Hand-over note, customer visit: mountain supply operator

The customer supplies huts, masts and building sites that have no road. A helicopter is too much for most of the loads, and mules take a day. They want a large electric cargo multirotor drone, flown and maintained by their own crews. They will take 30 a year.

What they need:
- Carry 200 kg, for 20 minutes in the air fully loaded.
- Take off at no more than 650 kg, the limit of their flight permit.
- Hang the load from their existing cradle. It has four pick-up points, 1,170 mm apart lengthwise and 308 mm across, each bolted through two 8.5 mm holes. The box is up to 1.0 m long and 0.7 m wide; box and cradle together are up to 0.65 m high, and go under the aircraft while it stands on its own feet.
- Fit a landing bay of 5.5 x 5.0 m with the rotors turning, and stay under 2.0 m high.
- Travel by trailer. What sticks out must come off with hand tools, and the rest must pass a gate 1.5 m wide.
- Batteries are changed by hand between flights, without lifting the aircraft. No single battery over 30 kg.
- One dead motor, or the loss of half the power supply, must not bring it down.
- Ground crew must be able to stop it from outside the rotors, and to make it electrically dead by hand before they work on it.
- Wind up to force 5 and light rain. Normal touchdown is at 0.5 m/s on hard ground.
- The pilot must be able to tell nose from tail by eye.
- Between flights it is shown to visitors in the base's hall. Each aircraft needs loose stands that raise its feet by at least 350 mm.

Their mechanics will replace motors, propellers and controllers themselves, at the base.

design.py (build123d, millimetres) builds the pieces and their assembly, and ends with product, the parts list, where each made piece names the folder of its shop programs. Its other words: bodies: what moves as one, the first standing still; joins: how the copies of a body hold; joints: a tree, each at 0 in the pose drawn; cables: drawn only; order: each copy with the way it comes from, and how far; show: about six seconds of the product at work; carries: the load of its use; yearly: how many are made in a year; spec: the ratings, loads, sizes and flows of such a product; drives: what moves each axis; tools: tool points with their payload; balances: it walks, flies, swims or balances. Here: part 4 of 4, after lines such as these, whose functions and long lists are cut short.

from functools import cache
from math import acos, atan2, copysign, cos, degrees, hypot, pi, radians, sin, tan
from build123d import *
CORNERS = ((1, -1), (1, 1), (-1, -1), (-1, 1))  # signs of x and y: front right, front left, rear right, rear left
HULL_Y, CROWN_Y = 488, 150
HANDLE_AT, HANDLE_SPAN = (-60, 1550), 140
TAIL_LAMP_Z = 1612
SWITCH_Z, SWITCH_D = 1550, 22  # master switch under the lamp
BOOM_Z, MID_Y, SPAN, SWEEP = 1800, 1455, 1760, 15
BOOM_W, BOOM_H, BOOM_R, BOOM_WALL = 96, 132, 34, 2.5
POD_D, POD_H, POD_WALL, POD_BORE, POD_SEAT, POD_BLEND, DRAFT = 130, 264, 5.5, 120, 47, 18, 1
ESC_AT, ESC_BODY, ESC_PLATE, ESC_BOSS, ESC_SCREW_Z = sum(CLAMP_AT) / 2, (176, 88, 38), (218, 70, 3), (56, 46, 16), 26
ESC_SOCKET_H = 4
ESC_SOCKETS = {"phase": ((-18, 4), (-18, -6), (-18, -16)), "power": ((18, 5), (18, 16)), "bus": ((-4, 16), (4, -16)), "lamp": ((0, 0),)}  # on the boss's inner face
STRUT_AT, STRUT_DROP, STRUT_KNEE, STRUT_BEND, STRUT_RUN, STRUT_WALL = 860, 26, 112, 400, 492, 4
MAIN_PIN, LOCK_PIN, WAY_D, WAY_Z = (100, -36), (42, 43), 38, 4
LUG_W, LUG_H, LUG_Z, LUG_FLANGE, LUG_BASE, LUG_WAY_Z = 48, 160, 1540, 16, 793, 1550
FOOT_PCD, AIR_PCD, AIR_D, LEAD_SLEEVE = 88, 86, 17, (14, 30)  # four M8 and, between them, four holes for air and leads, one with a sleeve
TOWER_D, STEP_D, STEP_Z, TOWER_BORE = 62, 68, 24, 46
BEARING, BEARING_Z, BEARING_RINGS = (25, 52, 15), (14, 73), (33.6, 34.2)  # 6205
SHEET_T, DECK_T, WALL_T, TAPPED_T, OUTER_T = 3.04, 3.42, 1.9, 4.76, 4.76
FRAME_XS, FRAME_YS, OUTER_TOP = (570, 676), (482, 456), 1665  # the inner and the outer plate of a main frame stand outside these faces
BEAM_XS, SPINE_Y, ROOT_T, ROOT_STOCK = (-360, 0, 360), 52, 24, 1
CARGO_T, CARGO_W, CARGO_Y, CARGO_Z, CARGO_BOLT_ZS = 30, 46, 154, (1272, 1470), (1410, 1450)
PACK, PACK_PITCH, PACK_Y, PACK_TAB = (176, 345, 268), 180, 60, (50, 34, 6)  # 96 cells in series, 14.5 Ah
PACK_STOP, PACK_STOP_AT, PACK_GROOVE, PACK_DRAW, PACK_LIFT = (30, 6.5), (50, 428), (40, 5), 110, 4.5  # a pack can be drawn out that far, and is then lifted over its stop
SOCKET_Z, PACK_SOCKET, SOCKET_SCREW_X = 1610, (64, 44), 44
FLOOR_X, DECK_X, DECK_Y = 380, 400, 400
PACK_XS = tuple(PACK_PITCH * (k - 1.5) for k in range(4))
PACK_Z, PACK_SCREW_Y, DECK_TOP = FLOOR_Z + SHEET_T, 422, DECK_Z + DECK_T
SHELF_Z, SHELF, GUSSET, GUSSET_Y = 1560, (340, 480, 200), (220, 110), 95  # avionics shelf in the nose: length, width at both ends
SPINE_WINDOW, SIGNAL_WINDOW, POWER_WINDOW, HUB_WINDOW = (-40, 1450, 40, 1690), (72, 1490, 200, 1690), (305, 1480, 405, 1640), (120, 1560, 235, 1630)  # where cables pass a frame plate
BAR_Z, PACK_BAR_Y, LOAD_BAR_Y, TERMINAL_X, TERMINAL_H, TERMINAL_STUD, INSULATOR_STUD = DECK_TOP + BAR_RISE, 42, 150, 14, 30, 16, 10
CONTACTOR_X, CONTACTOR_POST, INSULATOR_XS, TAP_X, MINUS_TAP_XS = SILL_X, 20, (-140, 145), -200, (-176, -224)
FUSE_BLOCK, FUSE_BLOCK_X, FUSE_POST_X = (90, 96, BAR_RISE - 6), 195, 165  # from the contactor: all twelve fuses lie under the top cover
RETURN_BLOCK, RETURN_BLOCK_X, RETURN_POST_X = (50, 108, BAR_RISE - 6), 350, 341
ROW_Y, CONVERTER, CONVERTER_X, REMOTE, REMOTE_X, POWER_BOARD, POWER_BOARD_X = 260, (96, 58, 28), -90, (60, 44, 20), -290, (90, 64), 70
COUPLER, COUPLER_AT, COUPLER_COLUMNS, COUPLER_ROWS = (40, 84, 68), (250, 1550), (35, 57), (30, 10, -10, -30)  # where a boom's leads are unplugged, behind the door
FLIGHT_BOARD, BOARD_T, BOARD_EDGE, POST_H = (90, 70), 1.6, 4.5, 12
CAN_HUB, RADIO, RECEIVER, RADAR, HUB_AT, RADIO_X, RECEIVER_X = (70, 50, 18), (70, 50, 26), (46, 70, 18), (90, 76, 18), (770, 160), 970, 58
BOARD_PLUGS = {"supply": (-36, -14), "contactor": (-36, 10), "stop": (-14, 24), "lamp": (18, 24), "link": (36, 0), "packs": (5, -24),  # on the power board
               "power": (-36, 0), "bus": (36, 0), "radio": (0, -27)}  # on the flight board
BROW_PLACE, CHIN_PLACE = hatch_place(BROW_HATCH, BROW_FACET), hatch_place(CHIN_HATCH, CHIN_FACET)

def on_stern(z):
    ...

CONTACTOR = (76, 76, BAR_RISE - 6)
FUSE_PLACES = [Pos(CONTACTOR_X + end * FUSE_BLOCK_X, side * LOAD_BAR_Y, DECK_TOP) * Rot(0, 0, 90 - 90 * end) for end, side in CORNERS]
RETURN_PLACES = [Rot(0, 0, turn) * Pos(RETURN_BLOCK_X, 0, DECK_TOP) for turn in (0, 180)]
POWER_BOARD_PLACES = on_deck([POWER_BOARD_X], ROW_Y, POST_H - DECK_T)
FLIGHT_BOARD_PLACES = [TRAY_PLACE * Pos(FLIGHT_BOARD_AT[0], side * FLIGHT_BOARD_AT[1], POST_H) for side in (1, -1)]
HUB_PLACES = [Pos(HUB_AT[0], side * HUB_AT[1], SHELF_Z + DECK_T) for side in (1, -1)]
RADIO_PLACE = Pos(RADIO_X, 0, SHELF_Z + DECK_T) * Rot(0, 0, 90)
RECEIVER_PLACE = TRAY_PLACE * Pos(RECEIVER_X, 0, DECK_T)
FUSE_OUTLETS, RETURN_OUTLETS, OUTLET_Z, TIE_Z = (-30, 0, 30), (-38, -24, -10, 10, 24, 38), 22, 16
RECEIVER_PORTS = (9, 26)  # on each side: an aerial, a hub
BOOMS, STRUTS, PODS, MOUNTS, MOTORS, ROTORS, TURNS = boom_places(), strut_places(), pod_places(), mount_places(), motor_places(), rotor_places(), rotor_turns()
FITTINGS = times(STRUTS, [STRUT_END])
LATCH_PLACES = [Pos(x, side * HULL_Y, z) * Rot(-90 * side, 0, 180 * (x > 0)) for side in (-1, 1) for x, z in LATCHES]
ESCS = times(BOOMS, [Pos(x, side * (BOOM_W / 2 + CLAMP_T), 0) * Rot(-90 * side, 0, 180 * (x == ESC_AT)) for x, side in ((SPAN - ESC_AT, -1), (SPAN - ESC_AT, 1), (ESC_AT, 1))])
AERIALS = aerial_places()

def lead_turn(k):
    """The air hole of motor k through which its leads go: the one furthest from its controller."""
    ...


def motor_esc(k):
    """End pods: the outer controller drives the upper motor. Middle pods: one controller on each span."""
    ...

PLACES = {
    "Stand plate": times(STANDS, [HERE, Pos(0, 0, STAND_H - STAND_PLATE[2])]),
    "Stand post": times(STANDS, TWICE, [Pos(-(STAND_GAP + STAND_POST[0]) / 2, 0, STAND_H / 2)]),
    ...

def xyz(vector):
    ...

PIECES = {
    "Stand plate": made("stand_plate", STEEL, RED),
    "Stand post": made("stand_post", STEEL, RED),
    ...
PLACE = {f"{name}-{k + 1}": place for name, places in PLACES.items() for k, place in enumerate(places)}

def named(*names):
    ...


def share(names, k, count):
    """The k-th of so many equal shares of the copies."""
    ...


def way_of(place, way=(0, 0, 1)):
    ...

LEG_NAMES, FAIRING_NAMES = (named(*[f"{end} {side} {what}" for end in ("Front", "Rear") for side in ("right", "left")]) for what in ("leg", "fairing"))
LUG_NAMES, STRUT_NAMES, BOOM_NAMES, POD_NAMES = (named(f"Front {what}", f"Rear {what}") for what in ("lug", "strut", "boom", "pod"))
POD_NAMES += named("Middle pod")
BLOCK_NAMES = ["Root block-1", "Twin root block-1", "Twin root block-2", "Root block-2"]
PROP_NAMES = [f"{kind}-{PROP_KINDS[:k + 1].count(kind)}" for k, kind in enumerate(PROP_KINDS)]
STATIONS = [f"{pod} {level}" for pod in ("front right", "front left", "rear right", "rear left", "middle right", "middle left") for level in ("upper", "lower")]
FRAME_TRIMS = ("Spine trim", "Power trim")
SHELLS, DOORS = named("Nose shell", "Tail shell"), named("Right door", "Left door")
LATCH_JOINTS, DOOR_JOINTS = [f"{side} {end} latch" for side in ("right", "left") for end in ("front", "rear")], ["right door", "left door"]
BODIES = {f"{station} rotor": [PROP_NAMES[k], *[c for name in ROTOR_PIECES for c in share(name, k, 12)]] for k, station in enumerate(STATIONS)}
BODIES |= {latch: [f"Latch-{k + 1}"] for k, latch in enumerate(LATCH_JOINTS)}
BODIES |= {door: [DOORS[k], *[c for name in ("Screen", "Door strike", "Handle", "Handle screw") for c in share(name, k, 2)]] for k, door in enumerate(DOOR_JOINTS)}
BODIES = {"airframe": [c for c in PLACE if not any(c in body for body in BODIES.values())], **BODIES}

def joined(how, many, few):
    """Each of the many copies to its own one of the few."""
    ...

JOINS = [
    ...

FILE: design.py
    *joined("glue", FAIRING_NAMES, SHELLS), *joined("weld", STRUT_NAMES, BOOM_NAMES), *joined("glue", "Strut fitting", STRUT_NAMES),
    *joined("glue", BOOM_NAMES, POD_NAMES[:4]), *joined("glue", BOOM_NAMES, POD_NAMES[4:] * 2), *joined("glue", "Pod lamp", POD_NAMES), *joined("glue", "Tape", BOOM_NAMES[:1]),
    *[join for half in ("Clamp", "Clamp cap", "Clamp back") for join in joined("clamp", half, BOOM_NAMES)],
    *joined("press", "Controller insert", named("Clamp", "Clamp back")),
    *joined("press", "Mount dowel", "Motor mount"), *joined("press", "Lead sleeve", "Motor base"),
    *joined("glue", "Stator", "Motor base"), *joined("press", "Outer ring", "Motor base"), *joined("glue", "Motor shaft", "Bell"), *joined("glue", "Magnet ring", "Bell"),
]


def put(names, travel, way=(0, 0, 1)):
    """Each copy comes from that way of its own frame."""
    steps = {}
    for name in named(names) if isinstance(names, str) else names:
        steps.setdefault(tuple(xyz(way_of(PLACE[name], way))), []).append(name)
    return [{"put": together, "from": list(way), "travel": travel} for way, together in steps.items()]


def bring(names, travel, way=(0, 0, 1)):
    """The copies come from that way of the product."""
    return [{"put": named(names) if isinstance(names, str) else names, "from": xyz(way), "travel": travel}]


def first(name):
    return [{"put": [name]}]


def group(name, steps, travel, way=(0, 0, 1)):
    return [{"group": name, "steps": steps}, *bring([f"@{name}"], travel, way)]


BELOW = (0, 0, -1)


def stand_steps(k):
    low, high = share("Stand plate", k, 4)
    return first(low) + bring(share("Stand post", k, 4), 30) + bring([high], 30)


def motor_steps(k):
    own, up = lambda name: share(name, k, 12), way_of(MOTORS[k])
    low, high = map(list, zip(own("Outer ring"), own("Inner ring")))
    rotor = first(*own("Bell")) + put(own("Motor shaft"), 110) + put(own("Magnet ring"), 20, BELOW) + put(own("Ring screw"), 25)
    mount = first(*own("Motor mount")) + put(own("Mount dowel"), 15, BELOW)
    steps = (first(*own("Motor base")) + put(low, 40, BELOW) + put(own("Bearing spacer"), 70) + put(high, 25) + put(own("Lead sleeve"), 110) + put(own("Stator"), 95)
             + group(f"{STATIONS[k]} bell", rotor, 90, up) + put(own("Retainer"), 25, BELOW) + put(own("Lock washer"), 25) + put(own("Shaft screw"), 45)
             + group(f"{STATIONS[k]} mount", mount, 70, -up) + put(own("Foot screw"), 60))
    return group(f"{STATIONS[k]} motor", steps, 60, way_of(MOUNTS[k])) + put(share("Pod screw", k, 12), 20)


def clamp_steps(half):
    """A half with its inserts."""
    inserts = [a for a, b, _ in JOINS if b == half and "insert" in a]
    return group(half.lower(), first(half) + put(inserts, 15), 60, way_of(PLACE[half], (0, 1, 0)))


def span_steps(k):
    """One span with its strut and its end pod, onto the middle pod."""
    own, along = lambda name: share(name, k, 4), way_of(BOOMS[k], (1, 0, 0))
    down_strut = [xyz(way_of(place, (run, 0, 0))) for place, run in ((STRUTS[k], STRUT_KNEE - BOOM_W / 2), (FITTINGS[k], STRUT_RUN + 40))]
    fitting = group(f"fitting {k + 1}", first(*own("Strut fitting")) + put([f"Grommet-{k + 5}"], 80), 70, way_of(FITTINGS[k], (1, 0, 0)))
    span = first(BOOM_NAMES[k]) + put([STRUT_NAMES[k]], 60, (1, 0, 0)) + [{"put": own("Boom trim"), "path": down_strut}] + fitting + put(own("Fitting screw"), 20)
    span += [] if k else [{"put": named("Tape"), "in_place": "wound"}]
    return (group(f"span {k + 1}", span, 90, along) + bring([POD_NAMES[k]], 90, along) + put(own("Spigot screw"), 20)
            + [step for half in own("Clamp") + own("Clamp back") for step in clamp_steps(half)] + put(own("Clamp cap"), 60, (0, 1, 0)) + put(own("Clamp screw"), 35))


def boom_steps(side):
    """0: the right side, 1: the left. It is lowered onto its lugs and pinned."""
    pods = (side, side + 2, side + 4)
    steps = first(POD_NAMES[side + 4]) + span_steps(side) + span_steps(side + 2) + put([f"Pod lamp-{k + 1}" for k in pods], 25)
    steps += [step for pod in pods for k in (2 * pod, 2 * pod + 1) for step in motor_steps(k)]
    steps += [step for k in (side, side + 2) for step in put(share("Speed controller", k, 4), 50) + put(share("Controller screw", k, 4), 20)]
    return group(f"{('right', 'left')[side]} boom", steps, 260) + put(named("Main pin")[side::2], 100) + put(named("Lock pin")[side::2], 100)


def gear_steps(side):
    steps = first(f"Skid-{side + 1}") + bring(LEG_NAMES[side::2], 40) + put(share("Front leg plug", side, 2) + share("Rear leg plug", side, 2), 10)
    steps += put(share("Buffer", side, 2), 45, BELOW) + put(share("Buffer nut", side, 2), 20)
    return group(f"{('right', 'left')[side]} gear", steps, 30, BELOW)


def cross_bar_steps(k):
    steps = first(f"Cross bar-{k + 1}") + put(share("Shoe", k, 2), 60, (0, -1, 0)) + put(share("Shoe insert", k, 2), 25)
    return group(f"cross bar {k + 1}", steps, 40) + put(share("Shoe screw", k, 2), 45)


def bar_steps(bar, studs):
    nuts = dict(zip(named("Terminal", "Tap fuse"), named("Terminal nut")))
    return group(bar.lower(), first(bar) + put(studs, 25, BELOW) + put([nuts[stud] for stud in studs], 20), 50)


def keel_steps(k):
    return first(f"Keel-{k + 1}") + bring(named("Leg backing")[k::2], 50) + bring(share("Pack stop", k, 2), 20) + put(share("Pack nut", k, 2), 20)


def inner_frame_steps(k):
    return group(f"inner frame {k + 1}", first(f"Inner frame-{k + 1}") + put(share("Coupler nut", k, 2), 10), 50)


def by_window(copy, travel):
    """From between the plates of a main frame, and out by the outer one's last window."""
    out = way_of(PLACE[copy]) * travel
    x, y, _ = PLACE[copy].position + out
    return [{"put": [copy], "path": [xyz(out), [0, copysign(325, y) - y, 0], [copysign(150, x), 0, 0]]}]


def spine_steps(k):
    return group(f"spine {k + 1}", first(f"Spine-{k + 1}") + put(share("Socket nut", k, 2), 10), 330)


def door_steps(side):
    inward = (0, 1 - 2 * side, 0)
    steps = first(DOORS[side]) + bring(share("Screen", side, 2) + share("Door strike", side, 2), 15, inward) + put([f"Handle-{side + 1}"], 20) + put(share("Handle screw", side, 2), 20)
    return group(f"{('right', 'left')[side]} door", steps, 90, -Vector(inward))


def through_door(name, travel):
    """Screws that are brought in by the door's opening, between the packs' bays and the main frame."""
    steps = []
    for copy in named(name):
        out = way_of(PLACE[copy]) * travel
        x, y, z = PLACE[copy].position + out
        end, side = x / abs(x), y / abs(y)
        moves = (out, (0, side * 355 - y, 0), (0, 0, LUG_WAY_Z + 10 - z), (end * 425 - x, 0, 0), (0, side * 250, 0))
        steps.append({"put": [copy], "path": [xyz(move) for move in moves]})
    return steps


def doubler_steps(k):
    return put(share("Roof doubler", k, 2), 15, BELOW) + put(share("Roof screw", k, 2), 15)


def shell_steps(end, ledges):
    """The shell slides over the frame; its ledges then come in by the doors' openings."""
    shell = [SHELLS[end < 0]]
    steps = group("nose", first(*shell) + put("Hatch nut", 15) + doubler_steps(1), 800, (1, 0, 0)) if end > 0 else bring(shell, 300, (-1, 0, 0))
    return steps + [{"put": [ledge], "path": [[0, -side * 12, 0], [-end * 180, 0, 0], [0, side * 60, 0]]} for side, ledge in zip((-1, 1), named(ledges))]


FRAME_STEPS = (
    keel_steps(0) + group("left keel", keel_steps(1), 50) + bring("Floor beam", 50) + bring("Belly strap", 20, BELOW)
    + inner_frame_steps(0) + inner_frame_steps(1) + bring("Outer frame", 50) + bring(BLOCK_NAMES, 300) + put("Cleat", 40, (-1, 0, 0))
    + bring(named("Frame cap")[::2], 20, BELOW) + bring(named("Frame cap")[1::2], 80) + bring("Floor", 330) + spine_steps(0) + spine_steps(1) + bring("Pack wall", 330) + bring("Rail", 50)
    + group("deck", first("Deck-1") + put(share("Standoff", 0, 2), 15, BELOW) + put("Deck nut", 10), 20) + bring("Bow", 60)
    + bring("Shelf", 20, (1, 0, 0)) + bring("Gusset", 20, (1, 0, 0)) + put("Sill", 20, (0, 1, 0)) + put("Door seal", 20, (0, 1, 0))
    + [step for k in range(4) for step in by_window(f"Grommet-{k + 1}", 30)] + put(named(*FRAME_TRIMS, "Signal trim", "Hub trim"), 25))
ELECTRIC_STEPS = (
    put("Pack socket", 45, (0, 1, 0)) + put("Socket screw", 15) + put("Insulator", 15) + put("Power board", 20) + put(share("Board screw", 0, 2), 15)
    + put(named("Converter", "Remote stop", "Return block", "Contactor", "Fuse block", "Guard post"), 170) + put(named("CAN hub", "Radio", "Isolator"), 120) + put(named("Module screw")[:-2], 170)
    + put("Boom coupler", 30) + put("Coupler screw", 75)
    + bar_steps("Return bar-1", named("Terminal")[8:]) + bar_steps("Pack bar-1", named("Terminal")[:4] + ["Tap fuse-1"]) + bar_steps("Pack bar-2", named("Terminal")[4:8] + ["Tap fuse-2"])
    + put("Load bar", 20) + put(named("Insulator screw", "Bar screw"), 25) + put("Guard", 700, (1, 0, 0)) + put("Guard screw", 15)
    + group("avionics", first("Tray-1") + put(share("Standoff", 1, 2), 15, BELOW) + put("Flight board", 20) + put(share("Board screw", 1, 2), 15)
            + put("Receiver", 15) + put(named("Module screw")[-2:], 15), 40) + put("Tray screw", 20))
HULL_STEPS = (
    shell_steps(1, "Front ledge") + shell_steps(-1, "Rear ledge") + bring("Belly pan", 40, BELOW) + put("Skin screw", 20)
    + put("Pedestal", 20) + put(["Aerial-1"], 20) + put("Tail lamp", 20) + put("Master switch", 45)
    + bring("Cargo lug", 110, BELOW) + through_door("Cargo bolt", 45) + gear_steps(0) + gear_steps(1) + put("Leg bolt", 60) + cross_bar_steps(0) + cross_bar_steps(1)
    + put(LUG_NAMES, 70, (-1, 0, 0)) + put("Lug bolt", 50) + put(FAIRING_NAMES, 170, (-1, 0, 0)))
CLOSING_STEPS = (
    [{"put": share("Pack", k, 2), "path": [[0, way * (PACK_DRAW - 2), 0], [0, 0, PACK_LIFT], [0, way * 330, 0]]} for k, way in enumerate((1, -1))]
    + [{"put": share("Pack screw", k, 2), "path": [[0, 0, 30], [0, way, 0]]} for k, way in enumerate((200, -200))]
    + door_steps(0) + door_steps(1) + put(named("Latch barrel", "Latch"), 25)
    + group("cover", first("Top cover-1") + doubler_steps(0) + put(["Aerial-2"], 20), 40) + put("Cover screw", 20) + bring("Brow hatch", 30)
    + group("radar", first("Chin hatch-1") + put("Radar", 15, BELOW), 40, way_of(CHIN_PLACE)) + put("Hatch screw", 20)
    + [step for k in range(12) for step in bring([PROP_NAMES[k]], 25, way_of(MOTORS[k]))] + put("Propeller plate", 15) + put("Propeller screw", 60))
ORDER = [step for k in range(4) for step in (group(f"stand {k + 1}", stand_steps(k), 30) if k else stand_steps(k))]
ORDER += group("aircraft", FRAME_STEPS + ELECTRIC_STEPS + HULL_STEPS + boom_steps(0) + boom_steps(1) + CLOSING_STEPS, 60)

# ---- The harness ----
# The bundles are sleeved, and tied to the frame every 150 mm and behind each plug; sleeves and ties aren't drawn
TIE_D, PACK_LEAD_D, POWER_D, PHASE_D, TAP_D = 12, 8, 7, 5.5, 3  # 50, 16, 10, 6 and 1 mm2 in 600 V silicone
LINK_D, SIGNAL_D = 6, 4.5  # six cores; up to four cores, or coaxial
BUNDLE_R, OVER_FRAME_Z, PLUG_H, SOCKET_OUT = 9.5, OUTER_TOP + 8, BOARD_T + 6, 6
PLUS, MINUS, GREY = "red rubber", "black rubber", "grey rubber"
X, Y, Z = Vector(1, 0, 0), Vector(0, 1, 0), Vector(0, 0, 1)


def at(place, x=0.0, y=0.0, z=0.0):
    return (place * Pos(x, y, z)).position


def wire(d, finish, *corners):
    """A cable along straight runs, with bends of four diameters."""
    corners = [Vector(corner) for corner in corners]
    runs = [b - a for a, b in zip(corners, corners[1:])]
    cuts = [0, *[4 * d * tan(radians(a.get_angle(b) / 2)) for a, b in zip(runs, runs[1:])], 0]
    room = [1, *[min(1, 0.98 * run.length / max(a + b, 1)) for run, a, b in zip(runs, cuts, cuts[1:])], 1]
    cuts = [cut * min(a, b) for cut, a, b in zip(cuts, room, room[1:])]
    points = []
    for corner, run, a, b in zip(corners, runs, cuts, cuts[1:]):
        way, straight = run.normalized(), run.length - a - b
        alone = straight < d and a and b
        points += [["airframe", xyz(corner + way * s), xyz(way)] for s in ([a + straight / 2] if alone else [a, a + straight])]
    return {"d": d, "finish": finish, "through": points}


def beside(corners, offset):
    """The corners of a lead that runs in a bundle, that far off its middle at the start."""
    ways = [(b - a).normalized() for a, b in zip(corners, corners[1:])]
    out = [corners[0] + offset]
    for corner, way, after in zip(corners[1:], ways, ways[1:] + ways[-1:]):
        out.append(out[-1] + way * ((corner - out[-1]).dot(way + after) / way.dot(way + after)))
    return out


def strut_way(k, y=0.0, z=0.0):
    """From the frame through root block, lug, fitting and strut to the boom's window; y is toward the end pod."""
    way, slope = LUG_WAY_Z - BOOM_Z, tan(radians(STRUT_DROP))
    knee = STRUT_KNEE + WAY_Z / sin(radians(STRUT_DROP))
    corners = [at(STRUTS[k], x, 0, height) for x, height in ((LUG_BASE + ROOT_T + 35, way), (knee - way / slope, way), (knee, 0), (BOOM_W, 0))]
    return beside(corners, way_of(BOOMS[k], (y, 0, 0)) + Z * z)


def on_boom(k, x, y, z):
    """x from the middle pod, y inboard, z up."""
    return at(BOOMS[k], x, y) + Z * z


def to_socket(esc, kind, n, depth, *corners):
    """From a controller's socket into the boom, and on through corners (x toward the pod, y across) at that depth."""
    x, y = ESC_SOCKETS[kind][n]
    return [at(ESCS[esc], x, y, -ESC_BOSS[2] - ESC_SOCKET_H), *[at(ESCS[esc], *corner, -depth) for corner in ((x, y), *corners)]]


def hairpin(esc, kind, n, reach, back):
    """It starts the wrong way and turns round: the slack that lets its plug come out of the window."""
    return to_socket(esc, kind, n, 45, (reach, ESC_SOCKETS[kind][n][1]), (reach, back), (-copysign(85, reach), back))


def bus_tail(esc, bus):
    """The same slack in a CAN lead."""
    x, y = ESC_SOCKETS["bus"][bus]
    return to_socket(esc, "bus", bus, 36, (x, copysign(52, y)), (-110, copysign(52, y)), (-190, -copysign(20, y)))


def coupler_socket(k, way, column, row, out=0.0):
    """way: -1 on the hull's side of the coupler, 1 on the boom's; or a point that far out from it."""
    end, side = CORNERS[k]
    return Vector(end * (FRAME_XS[0] - SHEET_T - COUPLER_COLUMNS[column]), side * (COUPLER_AT[0] + way * (COUPLER[0] / 2 + SOCKET_OUT + out)), COUPLER_AT[1] + COUPLER_ROWS[row])


def up_strut(k, column, row, tail):
    """A lead of the boom from the coupler to a controller. The eight lie in a ring."""
    turn = radians(67.5 - 45 * row)
    along, up = BUNDLE_R * cos(turn) * (1, -1)[column], BUNDLE_R * sin(turn)
    inboard = (BOOMS[k].inverse() * Pos(tail[-1])).position.Y
    return [*[coupler_socket(k, 1, column, row, out) for out in (0, 32)], *strut_way(k, along, up)[:-1], on_boom(k, STRUT_AT + along, inboard, up), *tail[::-1]]


def power_leads(k):
    """Three pairs from the deck to a strut's coupler, and three from there to its controllers."""
    (end, side), leads = CORNERS[k], []
    for row in range(3):
        outlets = (at(FUSE_PLACES[k], FUSE_BLOCK[0] / 2 + SOCKET_OUT, end * side * FUSE_OUTLETS[2 - row], OUTLET_Z),
                   at(RETURN_PLACES[end < 0], RETURN_BLOCK[0] / 2 + SOCKET_OUT, -end * side * RETURN_OUTLETS[row], OUTLET_Z))
        for column, (outlet, finish) in enumerate(zip(outlets, (PLUS, MINUS))):
            socket = coupler_socket(k, -1, column, row)
            leads.append(wire(POWER_D, finish, outlet, (socket.X, outlet.Y, outlet.Z), (socket.X, outlet.Y, socket.Z), socket))
            leads.append(wire(POWER_D, finish, *up_strut(k, column, row, hairpin(3 * k + row, "power", column, 72 + 9 * column, -39 - 8 * column))))
    return leads


def phase_leads(k):
    esc, hole = motor_esc(k), MOTORS[k] * Rot(0, 0, lead_turn(k)) * Pos(AIR_PCD / 2, 0)
    bend = at(MOUNTS[k] * Rot(0, 0, lead_turn(k)), 36, 0, 12 - POD_H / 2)
    corners = [at(hole, z=STEP_Z), at(hole, z=-28), bend, at(ESCS[esc], 170, 0, -40) + Z * (12, -12)[k % 2]]
    return [wire(PHASE_D, MINUS, *beside(corners, way_of(hole * Rot(0, 0, 60 + 120 * n), (0.6 * PHASE_D, 0, 0))), *hairpin(esc, "phase", n, -62 - 7 * n, 39 + 7 * n)[::-1])
            for n in range(3)]


def hub_port(bus, end, n):
    return at(HUB_PLACES[bus], end * (CAN_HUB[0] / 2 + SOCKET_OUT), (10 * n - 15) * (1, -1)[bus], 9)


def trunk(k, bus):
    """One CAN bus from its hub to a strut's coupler, and from there through the three controllers of that span."""
    (end, side), port, socket = CORNERS[k], hub_port(bus, -1, k), coupler_socket(k, -1, bus, 3)
    lane, level = FRAME_XS[1] - 20 - 9 * (4 * bus + k), COUPLER_AT[1] - 16 - 8 * (2 * k + bus)
    y = side * (110 - 12 * bus if end > 0 else 6 + 8 * bus)
    way = [port, (lane, port.Y, port.Z), (lane, port.Y, level), (lane, y, level), (socket.X, y, level), (socket.X, side * 150, level), coupler_socket(k, -1, bus, 3, 25), socket]
    outer, inner, middle = (bus_tail(3 * k + n, bus) for n in range(3))
    return [wire(SIGNAL_D, GREY, *corners) for corners in (way, up_strut(k, bus, 3, inner), inner + outer[::-1], outer + middle[::-1])]


def lamp_cable(pod):
    esc, lamp = 3 * pod if pod < 4 else 3 * (pod - 4) + 2, PLACES["Pod lamp"][pod]
    return wire(SIGNAL_D, GREY, *to_socket(esc, "lamp", 0, 54, (45, 0), (95, -45), (150, 30)), at(lamp, z=-70), at(lamp, z=-12))


def plug(board, name, z=None):
    """A plug on a board, or the point at that height over it."""
    point = at(board, *BOARD_PLUGS[name], PLUG_H)
    return point if z is None else Vector(point.X, point.Y, z)

def bus_cables(bus):
    """0: the left side, 1: the right."""
    board, flight, side = POWER_BOARD_PLACES[bus], FLIGHT_BOARD_PLACES[bus], (1, -1)[bus]
    here = lambda *corners: [Vector(x, side * y, z) for x, y, z in corners]
    onto = lambda name, z: [plug(board, name, z), plug(board, name)]
    top, foot, low, high = SOCKET_Z + PACK_SOCKET[1] / 2, BAR_Z - TERMINAL_H, DECK_TOP + 12, DECK_TOP + 38
    cables = [wire(PACK_LEAD_D, PLUS, *here((x, PACK_BAR_Y, top), (x, PACK_BAR_Y, foot))) for x in PACK_XS]
    cables += [wire(PACK_LEAD_D, MINUS, *here(*[(x + side * TERMINAL_X, y, z) for y, z in ((34, top), (34, top + 30), (0, foot - 30), (0, foot))])) for x in PACK_XS]
    cables += [wire(SIGNAL_D, GREY, *here((x + PACK_SOCKET[0] / 2, 36, SOCKET_Z), (x + PACK_PITCH - PACK_SOCKET[0] / 2, 36, SOCKET_Z))) for x in PACK_XS[:-1]]
    x = PACK_XS[1] + 25
    cables.append(wire(SIGNAL_D, GREY, *here((x, 42, top), (x, 42, high + 6), (-15, 100, high + 6), (15, 215, high + 6)), *onto("packs", high + 6)))
    key = [at(on_stern(SWITCH_Z), 4 * side, 0, -depth) for depth in (34, 70)]
    x, z = PACK_XS[0] - PACK_SOCKET[0] / 2, SPINE_WINDOW[1] + 14
    cables.append(wire(SIGNAL_D, GREY, *key, *here((-FRAME_XS[1] - 60, 26, z), (x - 110, 26, z), (x - 50, 36, SOCKET_Z), (x, 36, SOCKET_Z))))
    reach = CONVERTER[0] / 2 + SOCKET_OUT
    for finish, x, y, shift in ((PLUS, TAP_X, PACK_BAR_Y, -2), (MINUS, MINUS_TAP_XS[bus], 0, 2)):
        z = low + 2 + shift
        cables.append(wire(TAP_D, finish, *here((x, y, foot), (x, y, z), (x, ROW_Y, z), (CONVERTER_X - reach, ROW_Y, z))))
    cables.append(wire(SIGNAL_D, GREY, *here((CONVERTER_X + reach, ROW_Y, low + 2), (CONVERTER_X + reach + 15, ROW_Y, low + 2), (0, ROW_Y, high - 5)), *onto("supply", high - 5)))
    coil, y = CONTACTOR_X + CONTACTOR[0] / 2 + SOCKET_OUT, LOAD_BAR_Y - CONTACTOR_POST
    cables.append(wire(SIGNAL_D, GREY, *here((coil, y, low + 4), (coil + 22, y, low + 4), (coil + 32, 200, high)), *onto("contactor", high)))
    reach = REMOTE[0] / 2 + SOCKET_OUT
    cables.append(wire(SIGNAL_D, GREY, *here((REMOTE_X + reach, ROW_Y, low - 1), (REMOTE_X + reach + 20, ROW_Y, low - 1), (TAP_X, ROW_Y + 20, high + 4)), *onto("stop", high + 4)))
    lane = here(*[(DECK_X + 80, 95, z) for z in (high + 9, OVER_FRAME_Z)], (FRAME_XS[1] + 10, 95, OVER_FRAME_Z))
    cables.append(wire(LINK_D, GREY, *onto("link", high + 9)[::-1], *lane, plug(flight, "power", OVER_FRAME_Z), plug(flight, "power")))
    lamp, lane = on_stern(TAIL_LAMP_Z) * Pos(2.5 * side, 0), [(-DECK_X - 80, 95, z) for z in (high + 18, OVER_FRAME_Z)]
    cables.append(wire(SIGNAL_D, GREY, *onto("lamp", high + 18)[::-1], *here((-DECK_X + 40, 225, high + 18), *lane, (-FRAME_XS[1] - 30, 95, OVER_FRAME_Z)), at(lamp, z=-90), at(lamp, z=-14)))
    port, over = hub_port(bus, 1, 0), SHELF_Z + 68
    cables.append(wire(SIGNAL_D, GREY, plug(flight, "bus"), plug(flight, "bus", over), (port.X + 25, port.Y, over), port + X * 25, port))
    port = at(RADIO_PLACE, side * (RADIO[0] / 2 + SOCKET_OUT), 0, 12)
    cables.append(wire(SIGNAL_D, GREY, plug(flight, "radio"), plug(flight, "radio", over + 16), (port.X, port.Y + side * 22, over + 16), port + Y * side * 22, port))
    aerial, port = (at(RECEIVER_PLACE, RECEIVER[0] / 2 + SOCKET_OUT, side * y, 9) for y in RECEIVER_PORTS)
    hub = hub_port(bus, 1, 1)
    cables.append(wire(SIGNAL_D, GREY, port, port + X * 30, (port.X + 30, hub.Y, hub.Z), hub))
    stem, z = at(AERIALS[1 - bus], z=-12), OVER_FRAME_Z + 6 - 6 * bus
    way = [(stem.X, stem.Y, z), (-FRAME_XS[0] - 30, 0, z)] if bus else [stem - Z * 40, (DECK_X + 60, 0, stem.Z - 50), (DECK_X + 60, 0, z)]
    cables.append(wire(SIGNAL_D, MINUS, stem, *way, (FRAME_XS[1], 0, z), (aerial.X + 22, aerial.Y, z), aerial + X * 22, aerial))
    return cables


def tie_cable():
    """Between the two front fuse blocks, under the bars."""
    right, left = ([at(place, -FUSE_BLOCK[0] / 2 - SOCKET_OUT - out, 0, TIE_Z) for out in (0, 42)] for place in FUSE_PLACES[:2])
    return wire(TIE_D, PLUS, *right, *left[::-1])


def radar_cable():
    port = hub_port(0, 1, 3)
    return wire(SIGNAL_D, GREY, at(CHIN_PLACE, z=-RADAR[2] - 8), at(CHIN_PLACE, z=-80), (port.X + 90, port.Y, SHELF_Z - 40), port + X * 90, port)


CABLES = [*[lead for k in range(4) for lead in power_leads(k) + trunk(k, 0) + trunk(k, 1)], *[lead for k in range(12) for lead in phase_leads(k)],
          *[lamp_cable(pod) for pod in range(6)], *bus_cables(0), *bus_cables(1), tie_cable(), radar_cable()]


def rotors(angle, differ=0):
    """All twelve at that angle, each in its own sense; the clockwise ones lead by differ and the others lag, which yaws it left."""
    return {station: (angle * turn - differ) * (1, -1)[k % 2] for k, (station, turn) in enumerate(zip(STATIONS, TURNS))}


JOINTS = [{"name": station, "type": "hinge", "on": "airframe", "moves": f"{station} rotor", "at": xyz(at(place, z=sum(BEARING_Z) / 2)), "axis": xyz(way_of(place))}
          for station, place in zip(STATIONS, MOTORS)]
JOINTS += [{"name": latch, "type": "hinge", "on": "airframe", "moves": latch, "at": xyz(at(place, z=10)), "axis": [0, 1, 0], "holds_by": [f"Latch barrel-{k + 1}", f"Latch-{k + 1}"]}
           for k, (latch, place) in enumerate(zip(LATCH_JOINTS, LATCH_PLACES))]
JOINTS += [{"name": door, "type": "slide", "on": "airframe", "moves": door, "at": [0, side * HULL_Y, HANDLE_AT[1]], "axis": [0, side, 0], "range": [0, 150], "comes_out": True,
            "after": dict.fromkeys(share(LATCH_JOINTS, k, 2), 90)} for k, (door, side) in enumerate(zip(DOOR_JOINTS, (-1, 1)))]
PAYLOAD_KG = 200
product = {
    "name": "Twelve-rotor cargo drone", "yearly": 30, "pieces": PIECES, "bodies": BODIES, "joins": JOINS, "joints": JOINTS, "balances": True,
    "drives": [{"joint": station, "by": [f"Stator-{k + 1}", f"Magnet ring-{k + 1}"], "rated": 55, "peak": 95, "speed": 14600} for k, station in enumerate(STATIONS)],
    "tools": [{"on": "Cargo lug-1", "at": [0, 0, CARGO_Z[0]], "payload_kg": PAYLOAD_KG}],  # all four lugs share it
    "carries": [{"on": named("Cargo lug"), "newtons": PAYLOAD_KG * 9.81}],
    # Rails
    #   400 V (355 nominal), 375 A in loaded hover and 800 A for 10 s. On each side four packs, each with its fuse, its own contactor and a 16 mm2 pair; pack bar, contactor,
    #     load bar, two fuse blocks. The tie joins the load bars: if one side drops out, the other carries the hover (94 A a pack). Both return by the return bar and its blocks.
    #   12 V, twice, and nowhere joined: a 2 A tap fuse on each pack bar, an 8 A converter, and a power board that fuses coils, flight board, tail lamp and remote stop each
    #     by itself; the flight board fuses its hub and its port of the radio again. No 12 V rail leaves the hull.
    #   5 V and 3.3 V, 0.3 A: regulators on each flight board.
    # Loads and inputs
    #   Motors, 35 A in loaded hover and 86 A at the peak: a 100 A fuse, a 10 mm2 pair to the boom coupler and on through root block, lug, strut and boom, the motor's own
    #     100 A speed controller, three 6 mm2 phase leads through pod and mount. The controllers sense the back EMF and brake: no encoders, brakes or fans.
    #   Speed controllers: two CAN buses, each with its own flight board, hub and three-core trunk through each strut; they follow the left one until it falls silent.
    #   Pod lamps: two cores from the nearest controller.
    #   Contactors and their precharge relays: a transistor each on the power board, whose controller closes them in turn when the flight board arms it.
    #   Stop: each side's coil supply runs through its remote stop, worked from outside the rotors by either of two hand-held transmitters.
    #   Master switch: one pole in the wake loop of each row of packs. Off, every pack opens its own contactor, and all bars and boards are dead.
    #   Pack monitors: CAN and wake loop along each row of sockets; CAN on to the power board, and through the six-core link to the flight board's second port.
    #   Aerials: coaxial cables to the receiver. Receiver: CAN and 12 V from both hubs. Radar: from the left hub. Radio: a four-core cable to each flight board.
    "cables": CABLES,
    "order": ORDER,
    "show": [{"light": True, "seconds": 0.5}, {"move": rotors(360), "seconds": 1.5, "steady": True}, {"move": rotors(1800), "seconds": 2, "steady": True},
             {"move": rotors(3240, 360), "seconds": 2, "steady": True}],
    "spec": {"grams": 450000 + 70000, "volts": 400},  # the aircraft with its packs, and an estimate of the four stands
}
